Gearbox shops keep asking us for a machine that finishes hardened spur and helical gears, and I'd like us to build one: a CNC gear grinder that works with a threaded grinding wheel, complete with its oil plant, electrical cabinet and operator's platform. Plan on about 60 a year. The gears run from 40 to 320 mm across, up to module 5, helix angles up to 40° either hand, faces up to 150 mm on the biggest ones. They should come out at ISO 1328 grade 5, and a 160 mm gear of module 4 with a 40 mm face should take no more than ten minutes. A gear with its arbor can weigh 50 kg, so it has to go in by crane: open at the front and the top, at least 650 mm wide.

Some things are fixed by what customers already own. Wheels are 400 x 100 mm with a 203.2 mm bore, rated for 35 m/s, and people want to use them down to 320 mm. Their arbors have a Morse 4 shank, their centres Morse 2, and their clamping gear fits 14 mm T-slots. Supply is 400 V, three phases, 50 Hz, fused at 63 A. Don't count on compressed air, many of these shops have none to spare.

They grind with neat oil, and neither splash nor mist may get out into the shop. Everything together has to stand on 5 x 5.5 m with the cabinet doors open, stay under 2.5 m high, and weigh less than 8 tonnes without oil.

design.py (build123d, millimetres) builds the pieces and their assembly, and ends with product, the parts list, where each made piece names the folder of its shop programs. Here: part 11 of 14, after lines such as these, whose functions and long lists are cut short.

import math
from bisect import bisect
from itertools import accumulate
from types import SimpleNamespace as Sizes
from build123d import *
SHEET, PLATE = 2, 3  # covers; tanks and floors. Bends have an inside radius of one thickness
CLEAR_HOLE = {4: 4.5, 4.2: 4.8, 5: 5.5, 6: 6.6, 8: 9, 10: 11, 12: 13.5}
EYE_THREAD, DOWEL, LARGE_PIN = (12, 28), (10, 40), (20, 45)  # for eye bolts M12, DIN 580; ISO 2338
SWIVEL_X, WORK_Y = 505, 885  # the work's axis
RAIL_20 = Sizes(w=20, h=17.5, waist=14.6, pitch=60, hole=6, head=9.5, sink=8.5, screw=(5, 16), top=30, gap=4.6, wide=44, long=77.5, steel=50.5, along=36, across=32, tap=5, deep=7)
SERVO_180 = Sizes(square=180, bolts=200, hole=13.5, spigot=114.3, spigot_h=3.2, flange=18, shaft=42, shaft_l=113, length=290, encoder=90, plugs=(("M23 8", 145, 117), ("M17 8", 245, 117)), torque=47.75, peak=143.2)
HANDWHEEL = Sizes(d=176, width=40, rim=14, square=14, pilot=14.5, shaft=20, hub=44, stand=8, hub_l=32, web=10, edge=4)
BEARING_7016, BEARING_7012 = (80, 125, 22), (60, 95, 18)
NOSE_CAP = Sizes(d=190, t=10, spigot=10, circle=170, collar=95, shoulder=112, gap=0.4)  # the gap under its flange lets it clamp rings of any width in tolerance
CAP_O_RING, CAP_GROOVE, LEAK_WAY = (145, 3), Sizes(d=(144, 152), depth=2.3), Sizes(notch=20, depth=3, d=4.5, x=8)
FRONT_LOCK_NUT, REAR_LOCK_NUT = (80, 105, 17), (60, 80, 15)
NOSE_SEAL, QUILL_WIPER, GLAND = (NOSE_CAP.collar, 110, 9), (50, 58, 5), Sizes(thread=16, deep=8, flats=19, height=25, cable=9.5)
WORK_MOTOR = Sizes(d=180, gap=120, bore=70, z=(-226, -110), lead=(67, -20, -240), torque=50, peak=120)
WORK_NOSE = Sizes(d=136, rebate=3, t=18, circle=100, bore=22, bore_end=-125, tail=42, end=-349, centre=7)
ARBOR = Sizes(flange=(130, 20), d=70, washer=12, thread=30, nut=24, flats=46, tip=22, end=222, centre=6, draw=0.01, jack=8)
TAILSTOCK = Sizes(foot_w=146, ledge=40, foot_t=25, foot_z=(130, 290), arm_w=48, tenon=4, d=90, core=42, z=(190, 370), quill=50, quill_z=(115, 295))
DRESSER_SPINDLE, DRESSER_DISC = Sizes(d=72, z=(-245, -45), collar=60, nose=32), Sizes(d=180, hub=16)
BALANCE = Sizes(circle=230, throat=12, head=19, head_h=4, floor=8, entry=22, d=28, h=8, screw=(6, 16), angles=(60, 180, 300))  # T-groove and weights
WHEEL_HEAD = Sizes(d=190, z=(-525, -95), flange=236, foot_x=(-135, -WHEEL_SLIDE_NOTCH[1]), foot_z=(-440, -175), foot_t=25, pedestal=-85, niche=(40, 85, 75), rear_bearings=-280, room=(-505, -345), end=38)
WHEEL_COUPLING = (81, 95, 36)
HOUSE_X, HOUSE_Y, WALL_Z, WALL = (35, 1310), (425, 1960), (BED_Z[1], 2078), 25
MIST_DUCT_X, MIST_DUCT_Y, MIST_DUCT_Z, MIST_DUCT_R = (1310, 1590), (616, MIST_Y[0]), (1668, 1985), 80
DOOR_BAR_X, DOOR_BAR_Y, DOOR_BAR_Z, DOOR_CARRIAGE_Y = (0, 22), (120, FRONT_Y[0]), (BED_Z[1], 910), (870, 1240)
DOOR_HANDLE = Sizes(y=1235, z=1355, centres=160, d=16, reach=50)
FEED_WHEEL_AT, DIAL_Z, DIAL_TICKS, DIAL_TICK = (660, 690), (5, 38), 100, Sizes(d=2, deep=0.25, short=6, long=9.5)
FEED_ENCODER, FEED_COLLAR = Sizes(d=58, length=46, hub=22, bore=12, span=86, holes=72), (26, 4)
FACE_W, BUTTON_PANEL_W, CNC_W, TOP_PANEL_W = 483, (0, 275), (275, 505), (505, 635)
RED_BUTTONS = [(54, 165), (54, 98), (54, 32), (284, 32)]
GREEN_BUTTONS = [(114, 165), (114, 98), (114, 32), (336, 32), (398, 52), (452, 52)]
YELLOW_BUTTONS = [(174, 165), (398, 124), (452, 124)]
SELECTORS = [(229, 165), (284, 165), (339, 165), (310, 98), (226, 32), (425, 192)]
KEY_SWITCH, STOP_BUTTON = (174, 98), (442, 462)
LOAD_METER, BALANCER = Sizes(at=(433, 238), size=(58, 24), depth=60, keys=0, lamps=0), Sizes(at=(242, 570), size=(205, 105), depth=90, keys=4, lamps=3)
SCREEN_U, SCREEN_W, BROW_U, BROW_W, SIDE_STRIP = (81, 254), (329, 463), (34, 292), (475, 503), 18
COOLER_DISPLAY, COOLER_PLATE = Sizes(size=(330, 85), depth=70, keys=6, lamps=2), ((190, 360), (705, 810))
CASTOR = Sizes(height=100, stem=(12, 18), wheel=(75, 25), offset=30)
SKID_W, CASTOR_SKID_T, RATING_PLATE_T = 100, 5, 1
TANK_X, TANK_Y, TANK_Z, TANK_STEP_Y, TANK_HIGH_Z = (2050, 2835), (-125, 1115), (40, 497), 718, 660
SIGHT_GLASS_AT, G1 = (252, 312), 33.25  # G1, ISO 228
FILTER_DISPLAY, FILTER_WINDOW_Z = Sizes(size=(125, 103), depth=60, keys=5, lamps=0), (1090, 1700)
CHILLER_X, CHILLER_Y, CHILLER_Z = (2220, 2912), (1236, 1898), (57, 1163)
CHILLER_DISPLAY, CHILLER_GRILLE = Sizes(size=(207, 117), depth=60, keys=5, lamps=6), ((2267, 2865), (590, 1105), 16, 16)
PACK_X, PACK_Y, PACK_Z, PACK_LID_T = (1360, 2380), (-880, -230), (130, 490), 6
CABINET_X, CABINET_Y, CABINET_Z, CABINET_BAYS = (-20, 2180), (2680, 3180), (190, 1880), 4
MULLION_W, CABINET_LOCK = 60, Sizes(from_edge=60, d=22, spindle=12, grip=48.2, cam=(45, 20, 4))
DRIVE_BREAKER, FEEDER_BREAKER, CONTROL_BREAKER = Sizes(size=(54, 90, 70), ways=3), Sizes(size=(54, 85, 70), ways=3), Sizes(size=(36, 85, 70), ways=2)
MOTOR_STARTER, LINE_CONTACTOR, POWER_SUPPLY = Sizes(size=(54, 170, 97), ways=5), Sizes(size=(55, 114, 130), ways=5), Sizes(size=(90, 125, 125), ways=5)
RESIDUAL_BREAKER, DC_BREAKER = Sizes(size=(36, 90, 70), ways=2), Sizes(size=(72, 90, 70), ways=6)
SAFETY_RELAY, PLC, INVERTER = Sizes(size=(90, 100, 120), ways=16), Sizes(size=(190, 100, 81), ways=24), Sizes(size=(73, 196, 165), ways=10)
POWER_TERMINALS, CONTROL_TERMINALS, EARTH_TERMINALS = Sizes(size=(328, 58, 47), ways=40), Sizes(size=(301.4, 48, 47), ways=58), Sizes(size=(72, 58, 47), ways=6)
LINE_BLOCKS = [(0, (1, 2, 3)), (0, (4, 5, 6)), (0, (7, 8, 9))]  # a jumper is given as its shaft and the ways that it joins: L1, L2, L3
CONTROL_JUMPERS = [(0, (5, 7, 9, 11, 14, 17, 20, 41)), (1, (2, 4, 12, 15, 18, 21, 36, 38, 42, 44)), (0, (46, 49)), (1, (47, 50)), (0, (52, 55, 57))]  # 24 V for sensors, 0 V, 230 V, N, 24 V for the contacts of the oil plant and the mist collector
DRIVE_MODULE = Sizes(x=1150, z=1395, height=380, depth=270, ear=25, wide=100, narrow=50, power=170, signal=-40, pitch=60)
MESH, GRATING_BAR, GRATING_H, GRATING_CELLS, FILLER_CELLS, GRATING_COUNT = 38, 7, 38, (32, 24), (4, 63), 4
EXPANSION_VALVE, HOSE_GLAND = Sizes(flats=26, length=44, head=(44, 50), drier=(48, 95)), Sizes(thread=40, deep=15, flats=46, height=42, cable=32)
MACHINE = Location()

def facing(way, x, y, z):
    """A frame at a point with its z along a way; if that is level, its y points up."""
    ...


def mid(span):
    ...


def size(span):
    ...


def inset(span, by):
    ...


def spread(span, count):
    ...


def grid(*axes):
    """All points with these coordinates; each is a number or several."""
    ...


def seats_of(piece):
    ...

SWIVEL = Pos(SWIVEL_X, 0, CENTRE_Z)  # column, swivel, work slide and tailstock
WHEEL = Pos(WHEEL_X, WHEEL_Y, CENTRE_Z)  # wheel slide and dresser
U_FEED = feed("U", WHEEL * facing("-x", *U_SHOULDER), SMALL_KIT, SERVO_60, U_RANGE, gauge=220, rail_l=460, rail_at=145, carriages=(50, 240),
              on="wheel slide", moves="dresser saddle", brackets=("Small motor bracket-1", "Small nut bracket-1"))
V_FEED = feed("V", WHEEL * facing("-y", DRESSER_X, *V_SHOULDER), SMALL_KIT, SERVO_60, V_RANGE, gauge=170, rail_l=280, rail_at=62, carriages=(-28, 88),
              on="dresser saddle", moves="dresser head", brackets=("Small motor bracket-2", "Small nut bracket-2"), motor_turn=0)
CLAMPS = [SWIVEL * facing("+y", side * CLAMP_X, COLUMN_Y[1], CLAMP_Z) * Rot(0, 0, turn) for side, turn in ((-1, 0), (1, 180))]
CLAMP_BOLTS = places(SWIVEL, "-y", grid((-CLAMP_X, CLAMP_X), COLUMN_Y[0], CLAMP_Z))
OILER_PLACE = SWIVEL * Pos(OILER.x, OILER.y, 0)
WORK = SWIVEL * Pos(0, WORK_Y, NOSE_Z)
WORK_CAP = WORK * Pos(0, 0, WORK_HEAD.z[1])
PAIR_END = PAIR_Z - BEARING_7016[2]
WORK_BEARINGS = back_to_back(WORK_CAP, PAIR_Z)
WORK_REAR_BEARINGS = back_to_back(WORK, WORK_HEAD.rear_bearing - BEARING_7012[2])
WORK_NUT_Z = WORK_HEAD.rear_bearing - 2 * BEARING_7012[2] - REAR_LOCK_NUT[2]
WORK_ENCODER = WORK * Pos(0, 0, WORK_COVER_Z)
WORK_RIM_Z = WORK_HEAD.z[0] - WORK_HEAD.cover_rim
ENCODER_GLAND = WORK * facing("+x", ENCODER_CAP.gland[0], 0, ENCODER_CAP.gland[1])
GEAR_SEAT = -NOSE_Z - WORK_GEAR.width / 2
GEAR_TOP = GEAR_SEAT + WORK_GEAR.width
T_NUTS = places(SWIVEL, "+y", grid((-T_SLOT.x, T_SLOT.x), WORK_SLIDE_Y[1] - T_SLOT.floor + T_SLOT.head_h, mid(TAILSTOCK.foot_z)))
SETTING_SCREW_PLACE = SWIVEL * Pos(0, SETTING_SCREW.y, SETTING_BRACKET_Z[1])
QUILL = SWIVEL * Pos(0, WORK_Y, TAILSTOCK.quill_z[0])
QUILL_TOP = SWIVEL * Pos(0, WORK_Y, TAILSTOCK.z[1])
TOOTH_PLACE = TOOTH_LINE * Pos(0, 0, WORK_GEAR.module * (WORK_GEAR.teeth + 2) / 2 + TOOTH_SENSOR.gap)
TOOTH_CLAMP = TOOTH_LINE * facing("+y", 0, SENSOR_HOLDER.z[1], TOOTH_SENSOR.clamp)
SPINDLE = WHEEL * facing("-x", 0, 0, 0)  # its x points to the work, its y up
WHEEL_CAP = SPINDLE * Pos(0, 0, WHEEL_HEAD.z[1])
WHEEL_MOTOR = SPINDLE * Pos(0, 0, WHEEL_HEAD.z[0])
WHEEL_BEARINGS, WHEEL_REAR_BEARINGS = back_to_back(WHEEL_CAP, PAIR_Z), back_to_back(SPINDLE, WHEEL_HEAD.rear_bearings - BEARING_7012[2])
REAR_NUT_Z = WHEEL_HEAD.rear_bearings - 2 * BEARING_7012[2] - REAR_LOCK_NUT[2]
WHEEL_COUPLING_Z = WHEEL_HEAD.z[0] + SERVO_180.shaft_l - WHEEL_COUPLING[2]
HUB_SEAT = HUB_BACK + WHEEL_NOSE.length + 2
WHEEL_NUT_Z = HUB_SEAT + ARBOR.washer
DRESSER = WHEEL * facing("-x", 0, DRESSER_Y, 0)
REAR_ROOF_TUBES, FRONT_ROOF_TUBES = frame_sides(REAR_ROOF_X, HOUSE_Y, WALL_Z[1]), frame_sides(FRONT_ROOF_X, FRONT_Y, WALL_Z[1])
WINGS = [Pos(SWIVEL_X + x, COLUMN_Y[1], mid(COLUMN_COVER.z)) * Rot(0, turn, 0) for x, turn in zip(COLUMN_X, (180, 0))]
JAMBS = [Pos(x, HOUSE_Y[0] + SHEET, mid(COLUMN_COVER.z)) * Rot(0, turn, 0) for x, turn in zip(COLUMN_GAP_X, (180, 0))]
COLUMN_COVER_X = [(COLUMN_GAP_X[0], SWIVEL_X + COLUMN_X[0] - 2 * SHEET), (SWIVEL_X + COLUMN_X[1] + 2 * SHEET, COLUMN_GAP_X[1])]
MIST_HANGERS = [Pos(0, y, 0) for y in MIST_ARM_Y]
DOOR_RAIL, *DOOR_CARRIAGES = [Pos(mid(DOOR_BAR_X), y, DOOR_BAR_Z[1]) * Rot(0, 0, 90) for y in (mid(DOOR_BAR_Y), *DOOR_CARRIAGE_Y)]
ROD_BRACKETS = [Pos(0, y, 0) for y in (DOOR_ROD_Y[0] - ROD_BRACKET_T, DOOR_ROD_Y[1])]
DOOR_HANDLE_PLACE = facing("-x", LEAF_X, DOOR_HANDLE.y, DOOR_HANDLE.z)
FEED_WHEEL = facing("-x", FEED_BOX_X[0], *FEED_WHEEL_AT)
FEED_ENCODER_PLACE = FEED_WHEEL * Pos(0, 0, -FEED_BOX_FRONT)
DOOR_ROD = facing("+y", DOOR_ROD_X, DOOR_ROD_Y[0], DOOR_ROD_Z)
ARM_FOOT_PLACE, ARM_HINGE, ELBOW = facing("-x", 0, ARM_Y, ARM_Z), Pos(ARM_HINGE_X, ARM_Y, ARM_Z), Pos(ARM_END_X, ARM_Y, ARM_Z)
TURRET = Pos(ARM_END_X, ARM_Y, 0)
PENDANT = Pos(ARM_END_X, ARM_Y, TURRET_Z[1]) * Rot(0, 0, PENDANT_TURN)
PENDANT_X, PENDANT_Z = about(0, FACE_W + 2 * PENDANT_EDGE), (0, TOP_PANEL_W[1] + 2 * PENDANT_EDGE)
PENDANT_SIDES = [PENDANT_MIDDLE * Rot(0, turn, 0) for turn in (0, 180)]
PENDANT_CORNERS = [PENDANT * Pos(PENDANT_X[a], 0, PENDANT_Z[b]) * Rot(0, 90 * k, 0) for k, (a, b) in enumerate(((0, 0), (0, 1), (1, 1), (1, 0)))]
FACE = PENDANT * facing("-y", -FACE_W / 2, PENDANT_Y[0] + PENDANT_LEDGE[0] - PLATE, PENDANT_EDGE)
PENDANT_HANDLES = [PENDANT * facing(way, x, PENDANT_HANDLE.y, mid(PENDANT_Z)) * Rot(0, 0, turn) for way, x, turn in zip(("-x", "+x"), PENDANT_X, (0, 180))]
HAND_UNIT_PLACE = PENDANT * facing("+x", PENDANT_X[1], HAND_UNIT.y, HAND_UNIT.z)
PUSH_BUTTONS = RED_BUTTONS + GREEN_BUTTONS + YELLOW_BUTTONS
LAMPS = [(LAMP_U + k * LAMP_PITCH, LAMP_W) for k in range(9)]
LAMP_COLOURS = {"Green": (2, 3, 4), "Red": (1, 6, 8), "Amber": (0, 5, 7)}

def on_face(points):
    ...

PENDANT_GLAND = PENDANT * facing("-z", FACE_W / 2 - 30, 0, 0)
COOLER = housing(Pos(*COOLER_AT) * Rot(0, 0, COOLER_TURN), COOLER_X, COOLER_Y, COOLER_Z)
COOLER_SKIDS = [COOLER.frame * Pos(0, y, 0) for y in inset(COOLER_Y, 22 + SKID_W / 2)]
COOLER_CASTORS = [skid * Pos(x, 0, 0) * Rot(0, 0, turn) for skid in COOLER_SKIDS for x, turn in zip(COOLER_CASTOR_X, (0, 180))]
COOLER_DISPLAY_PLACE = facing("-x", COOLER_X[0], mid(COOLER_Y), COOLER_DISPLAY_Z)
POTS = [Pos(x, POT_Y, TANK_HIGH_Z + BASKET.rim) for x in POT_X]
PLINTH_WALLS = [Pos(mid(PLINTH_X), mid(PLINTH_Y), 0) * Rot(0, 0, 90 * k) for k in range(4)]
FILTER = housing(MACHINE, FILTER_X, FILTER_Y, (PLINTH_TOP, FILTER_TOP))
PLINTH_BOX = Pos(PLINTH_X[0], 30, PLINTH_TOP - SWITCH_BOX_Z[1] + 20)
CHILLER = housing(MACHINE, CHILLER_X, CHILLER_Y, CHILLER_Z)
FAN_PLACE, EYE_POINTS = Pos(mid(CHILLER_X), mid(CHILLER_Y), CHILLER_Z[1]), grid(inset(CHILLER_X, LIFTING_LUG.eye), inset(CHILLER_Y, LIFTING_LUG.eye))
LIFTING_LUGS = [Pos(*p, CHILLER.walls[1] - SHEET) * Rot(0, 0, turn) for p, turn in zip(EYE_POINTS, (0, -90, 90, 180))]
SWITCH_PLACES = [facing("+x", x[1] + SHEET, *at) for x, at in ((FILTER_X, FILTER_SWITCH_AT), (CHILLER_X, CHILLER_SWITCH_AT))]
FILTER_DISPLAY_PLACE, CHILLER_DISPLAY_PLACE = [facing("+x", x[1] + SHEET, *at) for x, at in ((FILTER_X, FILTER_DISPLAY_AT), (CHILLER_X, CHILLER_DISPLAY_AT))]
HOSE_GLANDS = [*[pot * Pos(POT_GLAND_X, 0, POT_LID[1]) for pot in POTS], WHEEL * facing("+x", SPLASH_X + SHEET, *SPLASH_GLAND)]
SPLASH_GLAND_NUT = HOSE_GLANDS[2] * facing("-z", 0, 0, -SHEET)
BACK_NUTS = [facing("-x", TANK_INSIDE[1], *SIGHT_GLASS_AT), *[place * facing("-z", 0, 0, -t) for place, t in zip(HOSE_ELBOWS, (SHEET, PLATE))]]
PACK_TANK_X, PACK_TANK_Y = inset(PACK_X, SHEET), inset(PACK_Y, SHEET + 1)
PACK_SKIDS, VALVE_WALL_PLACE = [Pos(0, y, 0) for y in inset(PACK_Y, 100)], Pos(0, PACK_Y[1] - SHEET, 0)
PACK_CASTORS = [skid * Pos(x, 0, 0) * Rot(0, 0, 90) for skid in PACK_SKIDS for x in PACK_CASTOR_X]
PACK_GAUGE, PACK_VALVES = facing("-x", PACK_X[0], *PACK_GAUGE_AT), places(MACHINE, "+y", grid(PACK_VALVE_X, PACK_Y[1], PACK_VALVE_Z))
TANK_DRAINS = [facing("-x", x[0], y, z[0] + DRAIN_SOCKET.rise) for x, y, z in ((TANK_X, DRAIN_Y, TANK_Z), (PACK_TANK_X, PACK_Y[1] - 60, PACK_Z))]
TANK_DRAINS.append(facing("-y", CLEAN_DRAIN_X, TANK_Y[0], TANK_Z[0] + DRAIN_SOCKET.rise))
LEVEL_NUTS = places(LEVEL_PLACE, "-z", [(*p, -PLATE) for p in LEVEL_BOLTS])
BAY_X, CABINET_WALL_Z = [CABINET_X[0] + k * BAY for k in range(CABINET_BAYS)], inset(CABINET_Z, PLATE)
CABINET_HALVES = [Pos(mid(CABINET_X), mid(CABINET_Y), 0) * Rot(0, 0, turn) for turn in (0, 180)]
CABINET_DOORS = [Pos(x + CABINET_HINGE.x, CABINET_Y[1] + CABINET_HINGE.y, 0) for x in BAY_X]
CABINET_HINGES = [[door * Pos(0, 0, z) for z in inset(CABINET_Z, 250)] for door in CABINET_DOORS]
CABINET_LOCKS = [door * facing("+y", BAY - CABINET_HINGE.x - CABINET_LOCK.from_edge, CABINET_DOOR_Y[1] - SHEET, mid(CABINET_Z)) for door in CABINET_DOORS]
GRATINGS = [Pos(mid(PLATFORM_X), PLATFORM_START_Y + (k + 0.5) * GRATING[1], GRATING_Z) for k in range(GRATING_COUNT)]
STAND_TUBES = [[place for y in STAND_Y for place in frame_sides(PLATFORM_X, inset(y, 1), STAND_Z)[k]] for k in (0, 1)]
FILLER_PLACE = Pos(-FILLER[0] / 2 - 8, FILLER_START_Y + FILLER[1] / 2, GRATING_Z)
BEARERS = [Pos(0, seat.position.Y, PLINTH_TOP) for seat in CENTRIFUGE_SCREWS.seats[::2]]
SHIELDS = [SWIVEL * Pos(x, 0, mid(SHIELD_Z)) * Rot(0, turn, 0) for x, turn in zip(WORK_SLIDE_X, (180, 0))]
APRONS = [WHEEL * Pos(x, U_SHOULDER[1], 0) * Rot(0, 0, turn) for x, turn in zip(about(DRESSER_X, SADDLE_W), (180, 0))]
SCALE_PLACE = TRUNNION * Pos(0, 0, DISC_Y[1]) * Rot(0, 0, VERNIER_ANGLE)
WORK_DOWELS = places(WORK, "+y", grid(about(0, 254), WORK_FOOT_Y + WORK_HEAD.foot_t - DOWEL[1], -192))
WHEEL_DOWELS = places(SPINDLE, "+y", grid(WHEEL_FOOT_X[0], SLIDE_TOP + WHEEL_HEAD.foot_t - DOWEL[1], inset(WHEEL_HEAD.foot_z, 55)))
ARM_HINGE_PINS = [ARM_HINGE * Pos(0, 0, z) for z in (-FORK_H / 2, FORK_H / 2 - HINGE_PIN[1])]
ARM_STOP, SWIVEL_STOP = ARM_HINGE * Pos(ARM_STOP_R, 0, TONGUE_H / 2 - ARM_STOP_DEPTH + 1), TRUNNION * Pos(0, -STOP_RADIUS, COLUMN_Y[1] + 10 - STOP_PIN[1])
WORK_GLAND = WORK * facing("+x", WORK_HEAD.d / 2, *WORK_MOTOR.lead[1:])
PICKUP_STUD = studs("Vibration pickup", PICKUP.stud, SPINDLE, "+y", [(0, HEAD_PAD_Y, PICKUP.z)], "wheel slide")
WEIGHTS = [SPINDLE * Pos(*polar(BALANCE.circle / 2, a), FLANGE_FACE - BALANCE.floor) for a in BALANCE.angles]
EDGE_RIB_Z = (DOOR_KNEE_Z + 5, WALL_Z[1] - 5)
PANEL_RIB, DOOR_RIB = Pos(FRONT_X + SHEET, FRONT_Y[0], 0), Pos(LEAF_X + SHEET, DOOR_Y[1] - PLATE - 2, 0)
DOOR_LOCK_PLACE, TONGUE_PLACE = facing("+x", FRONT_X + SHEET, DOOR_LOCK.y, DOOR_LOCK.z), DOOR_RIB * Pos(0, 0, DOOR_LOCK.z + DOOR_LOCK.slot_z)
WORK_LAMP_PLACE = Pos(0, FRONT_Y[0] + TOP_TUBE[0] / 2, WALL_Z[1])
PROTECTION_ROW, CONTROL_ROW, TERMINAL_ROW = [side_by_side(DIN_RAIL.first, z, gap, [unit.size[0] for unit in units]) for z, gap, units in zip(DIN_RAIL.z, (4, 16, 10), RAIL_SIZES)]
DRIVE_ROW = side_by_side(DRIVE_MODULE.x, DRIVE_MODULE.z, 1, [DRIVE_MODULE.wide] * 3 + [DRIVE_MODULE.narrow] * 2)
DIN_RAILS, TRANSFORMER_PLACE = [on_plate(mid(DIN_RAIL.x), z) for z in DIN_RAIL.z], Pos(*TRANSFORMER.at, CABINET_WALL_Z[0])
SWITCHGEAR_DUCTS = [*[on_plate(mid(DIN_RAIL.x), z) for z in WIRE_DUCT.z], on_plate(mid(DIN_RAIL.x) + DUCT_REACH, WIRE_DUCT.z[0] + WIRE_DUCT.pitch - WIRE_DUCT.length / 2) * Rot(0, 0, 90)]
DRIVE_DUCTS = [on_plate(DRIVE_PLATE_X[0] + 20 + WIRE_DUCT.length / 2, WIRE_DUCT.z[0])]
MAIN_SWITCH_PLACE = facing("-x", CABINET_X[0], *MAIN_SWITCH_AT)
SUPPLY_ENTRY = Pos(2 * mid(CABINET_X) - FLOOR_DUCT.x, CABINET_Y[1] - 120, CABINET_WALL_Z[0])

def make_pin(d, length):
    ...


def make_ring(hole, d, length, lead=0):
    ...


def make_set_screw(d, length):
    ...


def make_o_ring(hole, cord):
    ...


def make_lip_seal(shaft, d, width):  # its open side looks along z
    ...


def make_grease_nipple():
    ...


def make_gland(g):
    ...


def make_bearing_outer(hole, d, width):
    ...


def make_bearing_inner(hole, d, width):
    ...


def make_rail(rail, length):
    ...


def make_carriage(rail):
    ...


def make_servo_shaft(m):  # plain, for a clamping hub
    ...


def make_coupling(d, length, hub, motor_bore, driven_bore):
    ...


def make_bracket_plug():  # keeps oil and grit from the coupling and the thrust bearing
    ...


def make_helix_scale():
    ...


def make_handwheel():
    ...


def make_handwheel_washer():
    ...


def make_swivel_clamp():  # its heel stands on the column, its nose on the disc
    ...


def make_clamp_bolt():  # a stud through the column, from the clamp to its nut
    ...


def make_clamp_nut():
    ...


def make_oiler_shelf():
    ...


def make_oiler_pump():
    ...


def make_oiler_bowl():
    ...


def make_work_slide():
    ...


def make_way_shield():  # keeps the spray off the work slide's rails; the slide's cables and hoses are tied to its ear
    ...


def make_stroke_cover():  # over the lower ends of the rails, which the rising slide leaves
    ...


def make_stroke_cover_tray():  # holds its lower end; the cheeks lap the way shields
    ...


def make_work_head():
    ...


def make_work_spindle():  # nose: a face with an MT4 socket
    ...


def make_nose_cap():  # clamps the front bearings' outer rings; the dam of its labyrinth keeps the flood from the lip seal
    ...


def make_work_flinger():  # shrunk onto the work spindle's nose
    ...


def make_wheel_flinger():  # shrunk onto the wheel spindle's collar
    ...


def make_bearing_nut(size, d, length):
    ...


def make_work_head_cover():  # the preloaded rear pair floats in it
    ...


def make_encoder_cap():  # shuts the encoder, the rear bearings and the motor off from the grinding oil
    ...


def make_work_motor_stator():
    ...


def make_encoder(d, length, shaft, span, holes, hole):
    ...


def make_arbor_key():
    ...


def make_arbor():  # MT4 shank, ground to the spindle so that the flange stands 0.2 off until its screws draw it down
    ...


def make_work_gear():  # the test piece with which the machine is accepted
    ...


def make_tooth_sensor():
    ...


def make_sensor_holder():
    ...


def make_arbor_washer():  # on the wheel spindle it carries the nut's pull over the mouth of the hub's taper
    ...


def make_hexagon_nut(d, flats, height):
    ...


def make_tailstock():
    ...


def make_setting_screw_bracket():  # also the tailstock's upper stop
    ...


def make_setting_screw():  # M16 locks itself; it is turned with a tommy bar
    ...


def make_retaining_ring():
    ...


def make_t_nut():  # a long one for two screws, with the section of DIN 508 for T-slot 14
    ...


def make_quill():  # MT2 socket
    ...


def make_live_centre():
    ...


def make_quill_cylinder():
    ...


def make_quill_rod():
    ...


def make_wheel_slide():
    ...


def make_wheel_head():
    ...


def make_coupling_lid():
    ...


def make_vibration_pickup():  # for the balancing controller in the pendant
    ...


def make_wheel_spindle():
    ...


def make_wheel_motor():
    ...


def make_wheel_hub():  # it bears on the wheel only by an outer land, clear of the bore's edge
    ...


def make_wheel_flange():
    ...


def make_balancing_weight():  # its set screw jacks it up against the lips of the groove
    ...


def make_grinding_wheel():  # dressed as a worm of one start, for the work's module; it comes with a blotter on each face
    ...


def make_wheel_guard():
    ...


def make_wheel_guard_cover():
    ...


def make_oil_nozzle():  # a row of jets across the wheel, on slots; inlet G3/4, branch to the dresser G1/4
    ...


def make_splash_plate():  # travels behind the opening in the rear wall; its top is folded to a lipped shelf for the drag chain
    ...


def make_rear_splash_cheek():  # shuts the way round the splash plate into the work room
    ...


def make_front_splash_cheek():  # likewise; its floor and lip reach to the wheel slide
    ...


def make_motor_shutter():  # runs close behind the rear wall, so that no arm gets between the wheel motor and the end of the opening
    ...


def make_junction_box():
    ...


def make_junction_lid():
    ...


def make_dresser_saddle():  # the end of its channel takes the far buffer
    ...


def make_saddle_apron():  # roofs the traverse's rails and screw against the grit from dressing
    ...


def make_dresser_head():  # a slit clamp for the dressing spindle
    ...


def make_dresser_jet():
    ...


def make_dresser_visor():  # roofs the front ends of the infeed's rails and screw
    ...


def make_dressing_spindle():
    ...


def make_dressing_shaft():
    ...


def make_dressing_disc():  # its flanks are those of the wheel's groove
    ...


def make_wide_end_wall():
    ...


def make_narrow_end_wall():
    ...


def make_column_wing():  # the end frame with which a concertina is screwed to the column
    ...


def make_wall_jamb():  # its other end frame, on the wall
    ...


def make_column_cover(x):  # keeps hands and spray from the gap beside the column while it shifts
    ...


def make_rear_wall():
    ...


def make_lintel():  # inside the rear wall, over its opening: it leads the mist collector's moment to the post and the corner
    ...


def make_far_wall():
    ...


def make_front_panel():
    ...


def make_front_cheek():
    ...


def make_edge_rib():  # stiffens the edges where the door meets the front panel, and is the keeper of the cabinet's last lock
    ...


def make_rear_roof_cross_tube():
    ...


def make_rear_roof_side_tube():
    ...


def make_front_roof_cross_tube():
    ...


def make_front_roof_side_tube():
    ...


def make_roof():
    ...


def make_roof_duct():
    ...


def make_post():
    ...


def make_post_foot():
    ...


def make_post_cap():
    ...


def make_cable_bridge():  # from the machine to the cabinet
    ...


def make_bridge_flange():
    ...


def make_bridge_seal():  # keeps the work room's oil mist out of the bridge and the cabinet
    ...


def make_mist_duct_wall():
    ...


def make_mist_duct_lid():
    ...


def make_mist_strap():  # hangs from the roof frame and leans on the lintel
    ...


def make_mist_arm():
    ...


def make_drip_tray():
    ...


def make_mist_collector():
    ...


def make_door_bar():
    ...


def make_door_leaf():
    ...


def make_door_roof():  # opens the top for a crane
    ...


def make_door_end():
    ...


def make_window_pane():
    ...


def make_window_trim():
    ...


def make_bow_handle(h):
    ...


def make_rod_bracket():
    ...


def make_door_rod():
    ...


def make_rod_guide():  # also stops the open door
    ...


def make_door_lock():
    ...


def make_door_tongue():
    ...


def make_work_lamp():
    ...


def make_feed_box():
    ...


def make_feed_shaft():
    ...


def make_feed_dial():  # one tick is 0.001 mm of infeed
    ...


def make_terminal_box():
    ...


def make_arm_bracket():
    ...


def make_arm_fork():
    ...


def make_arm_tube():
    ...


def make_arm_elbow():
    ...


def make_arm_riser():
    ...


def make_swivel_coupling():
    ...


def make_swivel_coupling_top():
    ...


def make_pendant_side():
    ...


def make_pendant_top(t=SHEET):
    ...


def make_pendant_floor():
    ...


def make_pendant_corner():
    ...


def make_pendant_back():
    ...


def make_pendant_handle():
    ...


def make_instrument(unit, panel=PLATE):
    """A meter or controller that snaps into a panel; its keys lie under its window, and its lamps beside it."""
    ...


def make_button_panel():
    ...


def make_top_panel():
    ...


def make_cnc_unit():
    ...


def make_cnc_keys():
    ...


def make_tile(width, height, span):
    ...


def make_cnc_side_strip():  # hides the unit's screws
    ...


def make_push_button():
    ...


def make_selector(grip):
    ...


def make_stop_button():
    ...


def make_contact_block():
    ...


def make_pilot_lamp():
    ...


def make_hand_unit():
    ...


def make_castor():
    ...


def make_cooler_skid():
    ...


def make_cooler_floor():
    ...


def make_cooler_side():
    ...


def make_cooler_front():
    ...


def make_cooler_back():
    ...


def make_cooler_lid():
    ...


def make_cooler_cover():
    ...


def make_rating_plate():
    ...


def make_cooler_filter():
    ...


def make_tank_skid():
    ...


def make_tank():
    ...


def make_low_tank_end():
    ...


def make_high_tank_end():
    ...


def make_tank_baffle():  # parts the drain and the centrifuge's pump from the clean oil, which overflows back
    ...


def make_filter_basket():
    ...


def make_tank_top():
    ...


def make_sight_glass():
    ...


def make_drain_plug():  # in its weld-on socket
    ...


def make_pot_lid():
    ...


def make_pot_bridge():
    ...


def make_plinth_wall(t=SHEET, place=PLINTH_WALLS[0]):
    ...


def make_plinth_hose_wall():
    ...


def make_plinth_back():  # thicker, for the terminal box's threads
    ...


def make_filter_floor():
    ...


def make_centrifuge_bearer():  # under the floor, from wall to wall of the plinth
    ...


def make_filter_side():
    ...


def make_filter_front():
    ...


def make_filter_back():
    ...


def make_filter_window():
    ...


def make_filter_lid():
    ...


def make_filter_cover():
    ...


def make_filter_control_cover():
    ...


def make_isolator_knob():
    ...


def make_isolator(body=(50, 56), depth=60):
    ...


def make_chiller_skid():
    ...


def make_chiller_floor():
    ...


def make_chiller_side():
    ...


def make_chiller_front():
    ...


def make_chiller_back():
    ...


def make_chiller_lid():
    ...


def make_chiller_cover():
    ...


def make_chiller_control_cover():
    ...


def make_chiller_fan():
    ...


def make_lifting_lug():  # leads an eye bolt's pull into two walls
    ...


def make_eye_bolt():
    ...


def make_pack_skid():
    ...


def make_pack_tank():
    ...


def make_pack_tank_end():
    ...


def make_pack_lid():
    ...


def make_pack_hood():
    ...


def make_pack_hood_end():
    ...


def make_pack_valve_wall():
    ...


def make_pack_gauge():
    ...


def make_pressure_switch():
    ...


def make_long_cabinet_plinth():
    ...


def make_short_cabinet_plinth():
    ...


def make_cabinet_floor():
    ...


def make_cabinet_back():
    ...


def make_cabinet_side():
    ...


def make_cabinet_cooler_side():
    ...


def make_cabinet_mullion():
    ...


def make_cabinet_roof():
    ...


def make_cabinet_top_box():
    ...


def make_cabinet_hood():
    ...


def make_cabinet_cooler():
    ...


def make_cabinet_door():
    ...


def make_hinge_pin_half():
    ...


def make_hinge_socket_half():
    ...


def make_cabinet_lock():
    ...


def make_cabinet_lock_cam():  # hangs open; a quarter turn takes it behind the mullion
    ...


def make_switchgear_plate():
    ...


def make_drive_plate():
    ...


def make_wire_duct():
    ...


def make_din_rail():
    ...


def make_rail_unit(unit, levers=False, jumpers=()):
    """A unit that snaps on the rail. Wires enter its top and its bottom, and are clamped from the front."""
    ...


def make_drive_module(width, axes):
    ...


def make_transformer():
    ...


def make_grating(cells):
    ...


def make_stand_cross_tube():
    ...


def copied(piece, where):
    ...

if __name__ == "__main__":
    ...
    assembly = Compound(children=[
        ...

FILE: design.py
        *copied(make_swivel_clamp(), CLAMPS),  # Swivel clamp
        *copied(make_clamp_bolt(), CLAMP_BOLTS),  # Clamp bolt
        *copied(make_clamp_nut(), CLAMP_BOLTS),  # Clamp nut
        SCALE_PLACE * make_helix_scale(),  # Helix scale-1
        *copied(make_grease_nipple(), seats_of("Grease nipple")),  # Grease nipple
        SWIVEL * make_oiler_shelf(),  # Oiler shelf-1
        OILER_PLACE * make_oiler_pump(),  # Way oiler pump-1
        OILER_PLACE * make_oiler_bowl(),  # Way oiler bowl-1
        SWIVEL * make_work_slide(),  # Work slide-1
        SWIVEL * make_stroke_cover(),  # Stroke cover-1
        SWIVEL * make_stroke_cover_tray(),  # Stroke cover tray-1
        *copied(make_way_shield(), SHIELDS),  # Way shield
        WORK * make_work_head(),  # Work head-1
        *copied(make_gland(GLAND), [WORK_GLAND, ENCODER_GLAND, PENDANT_GLAND]),  # Gland M16
        WORK * make_work_spindle(),  # Work spindle-1
        WORK_CAP * make_nose_cap(),  # Nose cap-1
        *copied(make_bearing_outer(*BEARING_7016), WORK_BEARINGS),  # Front bearing outer
        *copied(make_bearing_inner(*BEARING_7016), WORK_BEARINGS),  # Front bearing inner
        *copied(make_bearing_outer(*BEARING_7012), WORK_REAR_BEARINGS),  # Rear bearing outer
        *copied(make_bearing_inner(*BEARING_7012), WORK_REAR_BEARINGS),  # Rear bearing inner
        WORK_CAP * Pos(0, 0, PAIR_END - FRONT_LOCK_NUT[2]) * make_bearing_nut(*FRONT_LOCK_NUT),  # Front lock nut-1
        WORK * make_work_head_cover(),  # Work head cover-1
        WORK * make_work_motor_stator(),  # Work motor stator-1
        WORK * Pos(0, 0, WORK_MOTOR.z[0]) * make_ring(WORK_MOTOR.bore, WORK_MOTOR.gap, WORK_MOTOR.z[1] - WORK_MOTOR.z[0]),  # Work motor rotor-1
        WORK_ENCODER * make_encoder(100, 43, 60, 124, 110, 5.5),  # Work encoder-1
        WORK_ENCODER * Pos(0, 0, -43) * make_ring(WORK_NOSE.tail, 60, 50),  # Work encoder hub-1
        WORK * make_encoder_cap(),  # Encoder cap-1
        SWIVEL * make_sensor_holder(),  # Sensor holder-1
        TOOTH_PLACE * make_tooth_sensor(),  # Tooth sensor-1
        WORK * make_arbor_key(),  # Arbor key-1
        WORK * make_arbor(),  # Arbor-1
        WORK * Pos(0, 0, GEAR_SEAT) * make_work_gear(),  # Work gear-1
        *copied(make_arbor_washer(), [WORK * Pos(0, 0, GEAR_TOP), SPINDLE * Pos(0, 0, HUB_SEAT)]),  # Arbor washer
        *copied(make_hexagon_nut(ARBOR.thread, ARBOR.flats, ARBOR.nut), [WORK * Pos(0, 0, GEAR_TOP + ARBOR.washer), SPINDLE * Pos(0, 0, WHEEL_NUT_Z), DRESSER * Pos(0, 0, DRESSER_DISC.hub / 2)]),  # Arbor nut
        SWIVEL * make_tailstock(),  # Tailstock-1
        *copied(make_t_nut(), T_NUTS),  # T-nut
        SWIVEL * make_setting_screw_bracket(),  # Setting screw bracket-1
        SETTING_SCREW_PLACE * make_setting_screw(),  # Setting screw-1
        SETTING_SCREW_PLACE * make_retaining_ring(),  # Retaining ring-1
        QUILL * make_quill(),  # Quill-1
        SWIVEL * facing("-z", 0, WORK_Y, TAILSTOCK.z[0] + QUILL_WIPER[2]) * make_lip_seal(*QUILL_WIPER),  # Quill wiper-1
        QUILL * make_live_centre(),  # Live centre-1
        QUILL_TOP * make_quill_cylinder(),  # Quill cylinder-1
        QUILL_TOP * make_quill_rod(),  # Quill rod-1
        WHEEL * make_wheel_slide(),  # Wheel slide-1
        SPINDLE * make_wheel_head(),  # Wheel head-1
        *copied(make_pin(*DOWEL), [*WORK_DOWELS, *WHEEL_DOWELS, ARM_STOP]),  # Dowel
        SPINDLE * make_coupling_lid(),  # Coupling lid-1
        PICKUP_STUD.seats[0] * make_vibration_pickup(),  # Vibration pickup-1
        SPINDLE * make_wheel_spindle(),  # Wheel spindle-1
        WHEEL_CAP * make_nose_cap(),  # Nose cap-2
        *copied(make_lip_seal(*NOSE_SEAL), [cap * Pos(0, 0, NOSE_CAP.t - NOSE_SEAL[2]) for cap in (WORK_CAP, WHEEL_CAP)]),  # Nose seal
        *copied(make_o_ring(*CAP_O_RING), [cap * Pos(0, 0, CAP_GROOVE.depth / 2) for cap in (WORK_CAP, WHEEL_CAP, WORK * facing("-z", 0, 0, WORK_RIM_Z))]),  # Cap O-ring
        WORK_CAP * make_work_flinger(),  # Work flinger-1
        WHEEL_CAP * make_wheel_flinger(),  # Wheel flinger-1
        *copied(make_bearing_outer(*BEARING_7016), WHEEL_BEARINGS),  # Front bearing outer
        *copied(make_bearing_inner(*BEARING_7016), WHEEL_BEARINGS),  # Front bearing inner
        *copied(make_bearing_outer(*BEARING_7012), WHEEL_REAR_BEARINGS),  # Rear bearing outer
        *copied(make_bearing_inner(*BEARING_7012), WHEEL_REAR_BEARINGS),  # Rear bearing inner
        WHEEL_CAP * Pos(0, 0, PAIR_END - FRONT_LOCK_NUT[2]) * make_bearing_nut(*FRONT_LOCK_NUT),  # Front lock nut-2
        SPINDLE * Pos(0, 0, REAR_NUT_Z) * make_bearing_nut(*REAR_LOCK_NUT),  # Rear lock nut-1
        WORK * Pos(0, 0, WORK_NUT_Z) * make_bearing_nut(*REAR_LOCK_NUT),  # Rear lock nut-2
        SPINDLE * Pos(0, 0, WHEEL_COUPLING_Z) * make_coupling(*WHEEL_COUPLING, SERVO_180.shaft, WHEEL_HEAD.end),  # Wheel coupling-1
        WHEEL_MOTOR * make_wheel_motor(),  # Wheel motor-1
        WHEEL_MOTOR * make_servo_shaft(SERVO_180),  # Wheel motor shaft-1
        SPINDLE * make_wheel_hub(),  # Wheel hub-1
        SPINDLE * make_wheel_flange(),  # Wheel flange-1
        *copied(make_balancing_weight(), WEIGHTS),  # Balancing weight
        *copied(make_set_screw(*BALANCE.screw), [*[place * Pos(0, 0, BALANCE.screw[1]) for place in WEIGHTS], TOOTH_CLAMP]),  # Set screw M6x16
        SPINDLE * make_grinding_wheel(),  # Grinding wheel-1
        SPINDLE * make_wheel_guard(),  # Wheel guard-1
        SPINDLE * make_wheel_guard_cover(),  # Wheel guard cover-1
        SPINDLE * make_oil_nozzle(),  # Oil nozzle-1
        WHEEL * make_splash_plate(),  # Splash plate-1
        WHEEL * make_front_splash_cheek(),  # Front splash cheek-1
        WHEEL * make_rear_splash_cheek(),  # Rear splash cheek-1
        WHEEL * make_motor_shutter(),  # Motor shutter-1
        WHEEL * make_junction_box(),  # Junction box-1
        WHEEL * make_junction_lid(),  # Junction lid-1
        WHEEL * make_dresser_saddle(),  # Dresser saddle-1
        *copied(make_saddle_apron(), APRONS),  # Saddle apron
        WHEEL * make_dresser_head(),  # Dresser head-1
        WHEEL * make_dresser_jet(),  # Dresser jet-1
        WHEEL * make_dresser_visor(),  # Dresser visor-1
        *copied(make_bracket_plug(), [U_FEED.frame, V_FEED.frame]),  # Bracket plug
        DRESSER * make_dressing_spindle(),  # Dressing spindle-1
        DRESSER * make_dressing_shaft(),  # Dressing shaft-1
        DRESSER * make_dressing_disc(),  # Dressing disc-1
        MACHINE * make_wide_end_wall(),  # Wide end wall-1
        MACHINE * make_narrow_end_wall(),  # Narrow end wall-1
        *copied(make_column_wing(), WINGS),  # Column wing
        *copied(make_wall_jamb(), JAMBS),  # Wall jamb

        MACHINE * make_column_cover(COLUMN_COVER_X[0]),  # Front column cover-1
        MACHINE * make_column_cover(COLUMN_COVER_X[1]),  # Rear column cover-1
        MACHINE * make_rear_wall(),  # Rear wall-1
        MACHINE * make_lintel(),  # Lintel-1
        MACHINE * make_far_wall(),  # Far wall-1
        MACHINE * make_front_panel(),  # Front panel-1
        MACHINE * make_front_cheek(),  # Front cheek-1
        PANEL_RIB * make_edge_rib(),  # Edge rib-1
        DOOR_RIB * make_edge_rib(),  # Edge rib-2
        Pos(CABINET_X[1] - WALL, CABINET_Y[1] - WALL, mid(CABINET_Z) - mid(EDGE_RIB_Z)) * Rot(0, 0, 90) * make_edge_rib(),  # Edge rib-3
        *copied(make_rear_roof_cross_tube(), REAR_ROOF_TUBES[0]),  # Rear roof cross tube
        *copied(make_rear_roof_side_tube(), REAR_ROOF_TUBES[1]),  # Rear roof side tube
        *copied(make_front_roof_cross_tube(), FRONT_ROOF_TUBES[0]),  # Front roof cross tube
        *copied(make_front_roof_side_tube(), FRONT_ROOF_TUBES[1]),  # Front roof side tube
        MACHINE * make_roof(),  # Roof-1
        MACHINE * make_roof_duct(),  # Roof duct-1
        MACHINE * make_post(),  # Post-1
        MACHINE * make_post_foot(),  # Post foot-1
        MACHINE * make_post_cap(),  # Post cap-1
        MACHINE * make_cable_bridge(),  # Cable bridge-1
        MACHINE * make_bridge_flange(),  # Bridge flange-1
        MACHINE * make_bridge_seal(),  # Bridge seal-1
        MACHINE * make_mist_duct_wall(),  # Mist duct wall-1
        *copied(make_mist_duct_lid(), [Pos(0, 0, z) for z in (MIST_DUCT_Z[0], MIST_DUCT_Z[1] - SHEET)]),  # Mist duct lid
        *copied(make_mist_strap(), MIST_HANGERS),  # Mist strap
        *copied(make_mist_arm(), MIST_HANGERS),  # Mist arm
        MACHINE * make_drip_tray(),  # Drip tray-1
        MACHINE * make_mist_collector(),  # Mist collector-1
        MACHINE * make_door_bar(),  # Door bar-1
        DOOR_RAIL * make_rail(RAIL_20, size(DOOR_BAR_Y)),  # Door rail-1
        *copied(make_carriage(RAIL_20), DOOR_CARRIAGES),  # Door carriage
        MACHINE * make_door_leaf(),  # Door leaf-1
        MACHINE * make_door_roof(),  # Door roof-1
        MACHINE * make_door_end(),  # Door end-1
        MACHINE * make_window_pane(),  # Window pane-1
        MACHINE * make_window_trim(),  # Window trim-1
        DOOR_HANDLE_PLACE * make_bow_handle(DOOR_HANDLE),  # Door handle-1
        DOOR_LOCK_PLACE * make_door_lock(),  # Door lock-1
        TONGUE_PLACE * make_door_tongue(),  # Door tongue-1
        WORK_LAMP_PLACE * make_work_lamp(),  # Work lamp-1
        *copied(make_rod_bracket(), ROD_BRACKETS),  # Rod bracket
        DOOR_ROD * make_door_rod(),  # Door rod-1
        MACHINE * make_rod_guide(),  # Rod guide-1
        MACHINE * make_feed_box(),  # Feed box-1
        FEED_WHEEL * make_feed_shaft(),  # Feed shaft-1
        FEED_WHEEL * make_feed_dial(),  # Feed dial-1
        FEED_WHEEL * Pos(0, 0, DIAL_Z[1]) * make_handwheel(),  # Handwheel-2
        FEED_WHEEL * Pos(0, 0, DIAL_Z[1] + HANDWHEEL.hub_l) * make_handwheel_washer(),  # Handwheel washer-2
        FEED_ENCODER_PLACE * make_encoder(FEED_ENCODER.d, FEED_ENCODER.length, FEED_ENCODER.hub, FEED_ENCODER.span, FEED_ENCODER.holes, CLEAR_HOLE[5]),  # Feed encoder-1
        FEED_ENCODER_PLACE * Pos(0, 0, -FEED_ENCODER.length - 0.1) * make_ring(FEED_ENCODER.bore, FEED_ENCODER.hub, FEED_ENCODER.length),  # Feed encoder hub-1
        MACHINE * make_terminal_box(),  # Terminal box-1
        ARM_HINGE * make_arm_bracket(),  # Arm bracket-1
        ARM_HINGE * make_arm_fork(),  # Arm fork-1
        *copied(make_pin(*LARGE_PIN), [*ARM_HINGE_PINS, SWIVEL_STOP]),  # Large pin
        MACHINE * make_arm_tube(),  # Arm tube-1
        ELBOW * make_arm_elbow(),  # Arm elbow-1
        TURRET * make_arm_riser(),  # Arm riser-1
        TURRET * make_swivel_coupling(),  # Swivel coupling-1
        PENDANT * make_swivel_coupling_top(),  # Swivel coupling top-1
        *copied(make_pendant_side(), PENDANT_SIDES),  # Pendant side
        PENDANT * Pos(0, 0, PENDANT_Z[1]) * Rot(0, 180, 0) * make_pendant_top(),  # Pendant top-1
        PENDANT * make_pendant_floor(),  # Pendant floor-1
        *copied(make_pendant_corner(), PENDANT_CORNERS),  # Pendant corner
        PENDANT * make_pendant_back(),  # Pendant back-1
        *copied(make_pendant_handle(), PENDANT_HANDLES),  # Pendant handle
        FACE * make_button_panel(),  # Button panel-1
        FACE * make_top_panel(),  # Top panel-1
        FACE * Pos(*LOAD_METER.at) * make_instrument(LOAD_METER),  # Load meter-1
        FACE * Pos(*BALANCER.at) * make_instrument(BALANCER),  # Balancer display-1
        FACE * make_cnc_unit(),  # CNC unit-1
        FACE * make_cnc_keys(),  # CNC keys-1
        FACE * Pos(mid(SCREEN_U), mid(SCREEN_W)) * make_tile(size(SCREEN_U), size(SCREEN_W), (-2, 0)),  # CNC screen-1
        *copied(make_cnc_side_strip(), on_face(grid(inset((0, FACE_W), SIDE_STRIP / 2), mid(CNC_W)))),  # CNC side strip
        *copied(make_push_button(), on_face(RED_BUTTONS)),  # Red button
        *copied(make_push_button(), on_face(GREEN_BUTTONS)),  # Green button
        *copied(make_push_button(), on_face(YELLOW_BUTTONS)),  # Yellow button
        *copied(make_selector((7, 28, 14)), [place * Rot(0, 0, 45) for place in on_face(SELECTORS)]),  # Selector
        FACE * Pos(*KEY_SWITCH) * make_selector((3, 12, 3)),  # Key switch-1
        FACE * Pos(*STOP_BUTTON) * make_stop_button(),  # Emergency stop-1
        *copied(make_contact_block(), on_face([*PUSH_BUTTONS, *SELECTORS, KEY_SWITCH, STOP_BUTTON])),  # Contact block
        *copied(make_pilot_lamp(), on_face([LAMPS[k] for k in LAMP_COLOURS["Green"]])),  # Green lamp
        *copied(make_pilot_lamp(), on_face([LAMPS[k] for k in LAMP_COLOURS["Red"]])),  # Red lamp
        *copied(make_pilot_lamp(), on_face([LAMPS[k] for k in LAMP_COLOURS["Amber"]])),  # Amber lamp
        HAND_UNIT_PLACE * make_hand_unit(),  # Hand unit-1
        *copied(make_castor(), COOLER_CASTORS + PACK_CASTORS),  # Castor
        *copied(make_cooler_skid(), COOLER_SKIDS),  # Cooler skid
        COOLER.frame * make_cooler_floor(),  # Cooler floor-1
        *copied(make_cooler_side(), COOLER.sides),  # Cooler side
        COOLER.frame * make_cooler_front(),  # Cooler front-1
        COOLER.frame * make_cooler_back(),  # Cooler back-1
        COOLER.frame * make_cooler_lid(),  # Cooler lid-1
        COOLER.frame * make_cooler_cover(),  # Cooler cover-1
        COOLER.frame * make_rating_plate(),  # Rating plate-1
        COOLER.frame * make_cooler_filter(),  # Cooler filter-1
        COOLER.frame * COOLER_DISPLAY_PLACE * make_instrument(COOLER_DISPLAY, SHEET),  # Cooler display-1
        *copied(make_tank_skid(), [Pos(0, y, 0) for y in spread(inset(TANK_Y, 60), 3)]),  # Tank skid
        MACHINE * make_tank(),  # Tank-1
        Pos(0, TANK_Y[0], 0) * make_low_tank_end(),  # Low tank end-1
        MACHINE * make_tank_baffle(),  # Tank baffle-1
        Pos(0, TANK_Y[1] - PLATE, 0) * make_high_tank_end(),  # High tank end-1
        MACHINE * make_tank_top(),  # Tank top-1
        facing("+x", TANK_X[1], *SIGHT_GLASS_AT) * make_sight_glass(),  # Sight glass-1
        *copied(make_drain_plug(), TANK_DRAINS),  # Drain plug
        *copied(make_pot_lid(), POTS),  # Pot lid
        *copied(make_filter_basket(), POTS),  # Filter basket
        *copied(make_pot_bridge(), POTS),  # Pot bridge
        *copied(make_gland(HOSE_GLAND), [*HOSE_GLANDS, SUPPLY_ENTRY]),  # Gland M40
        SPLASH_GLAND_NUT * make_hexagon_nut(HOSE_GLAND.thread, HOSE_GLAND.flats, 5),  # Gland nut M40-1
        *copied(make_hexagon_nut(G1, 41, 8), BACK_NUTS),  # Back nut
        *copied(make_plinth_wall(), PLINTH_WALLS[:2]),  # Plinth wall
        PLINTH_WALLS[2] * make_plinth_hose_wall(),  # Plinth hose wall-1
        PLINTH_WALLS[3] * make_plinth_back(),  # Plinth back-1
        PLINTH_BOX * make_terminal_box(),  # Terminal box-2
        MACHINE * make_filter_floor(),  # Filter floor-1
        *copied(make_centrifuge_bearer(), BEARERS),  # Centrifuge bearer
        *copied(make_filter_side(), FILTER.sides),  # Filter side
        MACHINE * make_filter_front(),  # Filter front-1
        MACHINE * make_filter_back(),  # Filter back-1
        MACHINE * make_filter_window(),  # Filter window-1
        MACHINE * make_filter_lid(),  # Filter lid-1
        MACHINE * make_filter_cover(),  # Filter cover-1
        MACHINE * make_filter_control_cover(),  # Filter control cover-1
        FILTER_DISPLAY_PLACE * make_instrument(FILTER_DISPLAY, SHEET),  # Filter display-1
        *copied(make_isolator_knob(), [*SWITCH_PLACES, MAIN_SWITCH_PLACE]),  # Isolator knob
        *copied(make_isolator(), SWITCH_PLACES),  # Isolator
        *copied(make_chiller_skid(), [Pos(0, y, 0) for y in inset(CHILLER_Y, 70)]),  # Chiller skid
        MACHINE * make_chiller_floor(),  # Chiller floor-1
        *copied(make_chiller_side(), CHILLER.sides),  # Chiller side
        MACHINE * make_chiller_front(),  # Chiller front-1
        MACHINE * make_chiller_back(),  # Chiller back-1
        MACHINE * make_chiller_lid(),  # Chiller lid-1
        MACHINE * make_chiller_cover(),  # Chiller cover-1
        MACHINE * make_chiller_control_cover(),  # Chiller control cover-1
        CHILLER_DISPLAY_PLACE * make_instrument(CHILLER_DISPLAY, SHEET),  # Chiller display-1
        FAN_PLACE * make_chiller_fan(),  # Chiller fan-1
        *copied(make_eye_bolt(), [lug * Rot(0, 0, 45) for lug in LIFTING_LUGS]),  # Eye bolt
        *copied(make_lifting_lug(), LIFTING_LUGS),  # Lifting lug
        *copied(make_hexagon_nut(12, 18, 10.8), [castor * Pos(0, 0, CASTOR.height + CASTOR_SKID_T) for castor in COOLER_CASTORS + PACK_CASTORS] + LEVEL_NUTS),  # Nut M12
        *copied(make_pack_skid(), PACK_SKIDS),  # Pack skid
        MACHINE * make_pack_tank(),  # Pack tank-1
        *copied(make_pack_tank_end(), [Pos(0, y, 0) for y in (PACK_TANK_Y[0], PACK_TANK_Y[1] - PLATE)]),  # Pack tank end
        MACHINE * make_pack_lid(),  # Pack lid-1
        MACHINE * make_pack_hood(),  # Pack hood-1
        Pos(0, PACK_Y[0], 0) * make_pack_hood_end(),  # Pack hood end-1
        VALVE_WALL_PLACE * make_pack_valve_wall(),  # Pack valve wall-1
        PACK_GAUGE * make_pack_gauge(),  # Pack gauge-1
        *copied(make_pressure_switch(), PACK_VALVES),  # Pressure switch
        *copied(make_long_cabinet_plinth(), CABINET_HALVES),  # Long cabinet plinth
        *copied(make_short_cabinet_plinth(), CABINET_HALVES),  # Short cabinet plinth
        MACHINE * make_cabinet_floor(),  # Cabinet floor-1
        *copied(make_cabinet_back(), [Pos(x, 0, 0) for x in BAY_X]),  # Cabinet back
        MACHINE * make_cabinet_side(),  # Cabinet side-1
        MACHINE * make_cabinet_cooler_side(),  # Cabinet cooler side-1
        *copied(make_cabinet_mullion(), [Pos(x, 0, 0) for x in BAY_X[1:]]),  # Cabinet mullion
        MACHINE * make_cabinet_roof(),  # Cabinet roof-1
        MACHINE * make_cabinet_top_box(),  # Cabinet top box-1
        MACHINE * make_cabinet_hood(),  # Cabinet hood-1
        MACHINE * make_cabinet_cooler(),  # Cabinet cooler-1
        *copied(make_hinge_pin_half(), sum(CABINET_HINGES, [])),  # Hinge pin half
        CABINET_DOORS[0] * make_cabinet_door(),  # Cabinet door-1
        CABINET_DOORS[1] * make_cabinet_door(),  # Cabinet door-2
        CABINET_DOORS[2] * make_cabinet_door(),  # Cabinet door-3
        CABINET_DOORS[3] * make_cabinet_door(),  # Cabinet door-4
        *copied(make_hinge_socket_half(), CABINET_HINGES[0]),  # Hinge socket half
        *copied(make_hinge_socket_half(), CABINET_HINGES[1]),  # Hinge socket half
        *copied(make_hinge_socket_half(), CABINET_HINGES[2]),  # Hinge socket half
        *copied(make_hinge_socket_half(), CABINET_HINGES[3]),  # Hinge socket half
        *copied(make_cabinet_lock(), CABINET_LOCKS),  # Cabinet lock
        *copied(make_cabinet_lock_cam(), CABINET_LOCKS),  # Cabinet lock cam
        *copied(make_hexagon_nut(CABINET_LOCK.d, 27, 5), [lock * Pos(0, 0, SHEET) for lock in CABINET_LOCKS]),  # Cabinet lock nut
        MAIN_SWITCH_PLACE * make_isolator((72, 84), 78),  # Main switch-1
        MACHINE * make_switchgear_plate(),  # Switchgear plate-1
        MACHINE * make_drive_plate(),  # Drive plate-1
        *copied(make_wire_duct(), SWITCHGEAR_DUCTS + DRIVE_DUCTS),  # Wire duct
        *copied(make_din_rail(), DIN_RAILS),  # DIN rail
        PROTECTION_ROW[0] * make_rail_unit(DRIVE_BREAKER, levers=True),  # Drive breaker-1
        *copied(make_rail_unit(FEEDER_BREAKER, levers=True), PROTECTION_ROW[1:4]),  # Feeder breaker
        *copied(make_rail_unit(CONTROL_BREAKER, levers=True), PROTECTION_ROW[4:6]),  # Control breaker
        PROTECTION_ROW[6] * make_rail_unit(RESIDUAL_BREAKER, levers=True),  # Residual breaker-1
        PROTECTION_ROW[7] * make_rail_unit(DC_BREAKER),  # DC breaker-1
        *copied(make_rail_unit(MOTOR_STARTER, levers=True), PROTECTION_ROW[8:]),  # Motor starter
        CONTROL_ROW[0] * make_rail_unit(POWER_SUPPLY),  # Power supply-1
        CONTROL_ROW[1] * make_rail_unit(SAFETY_RELAY),  # Safety relay-1
        CONTROL_ROW[2] * make_rail_unit(PLC),  # PLC-1
        *copied(make_rail_unit(LINE_CONTACTOR), CONTROL_ROW[3:5]),  # Line contactor
        CONTROL_ROW[5] * make_rail_unit(INVERTER),  # Dresser inverter-1
        TERMINAL_ROW[0] * make_rail_unit(POWER_TERMINALS, jumpers=LINE_BLOCKS),  # Power terminals-1
        TERMINAL_ROW[1] * make_rail_unit(EARTH_TERMINALS),  # Earth terminals-1
        TERMINAL_ROW[2] * make_rail_unit(CONTROL_TERMINALS, jumpers=CONTROL_JUMPERS),  # Control terminals-1
        DRIVE_ROW[0] * make_drive_module(DRIVE_MODULE.wide, 1),  # Line module-1
        DRIVE_ROW[1] * make_drive_module(DRIVE_MODULE.wide, 1),  # B drive module-1
        DRIVE_ROW[2] * make_drive_module(DRIVE_MODULE.wide, 2),  # CZ drive module-1
        DRIVE_ROW[3] * make_drive_module(DRIVE_MODULE.narrow, 2),  # XY drive module-1
        DRIVE_ROW[4] * make_drive_module(DRIVE_MODULE.narrow, 2),  # UV drive module-1
        TRANSFORMER_PLACE * make_transformer(),  # Transformer-1
        *copied(make_grating(GRATING_CELLS), GRATINGS),  # Grating
        FILLER_PLACE * make_grating(FILLER_CELLS),  # Filler grating-1
        *copied(make_stand_cross_tube(), STAND_TUBES[0]),  # Stand cross tube
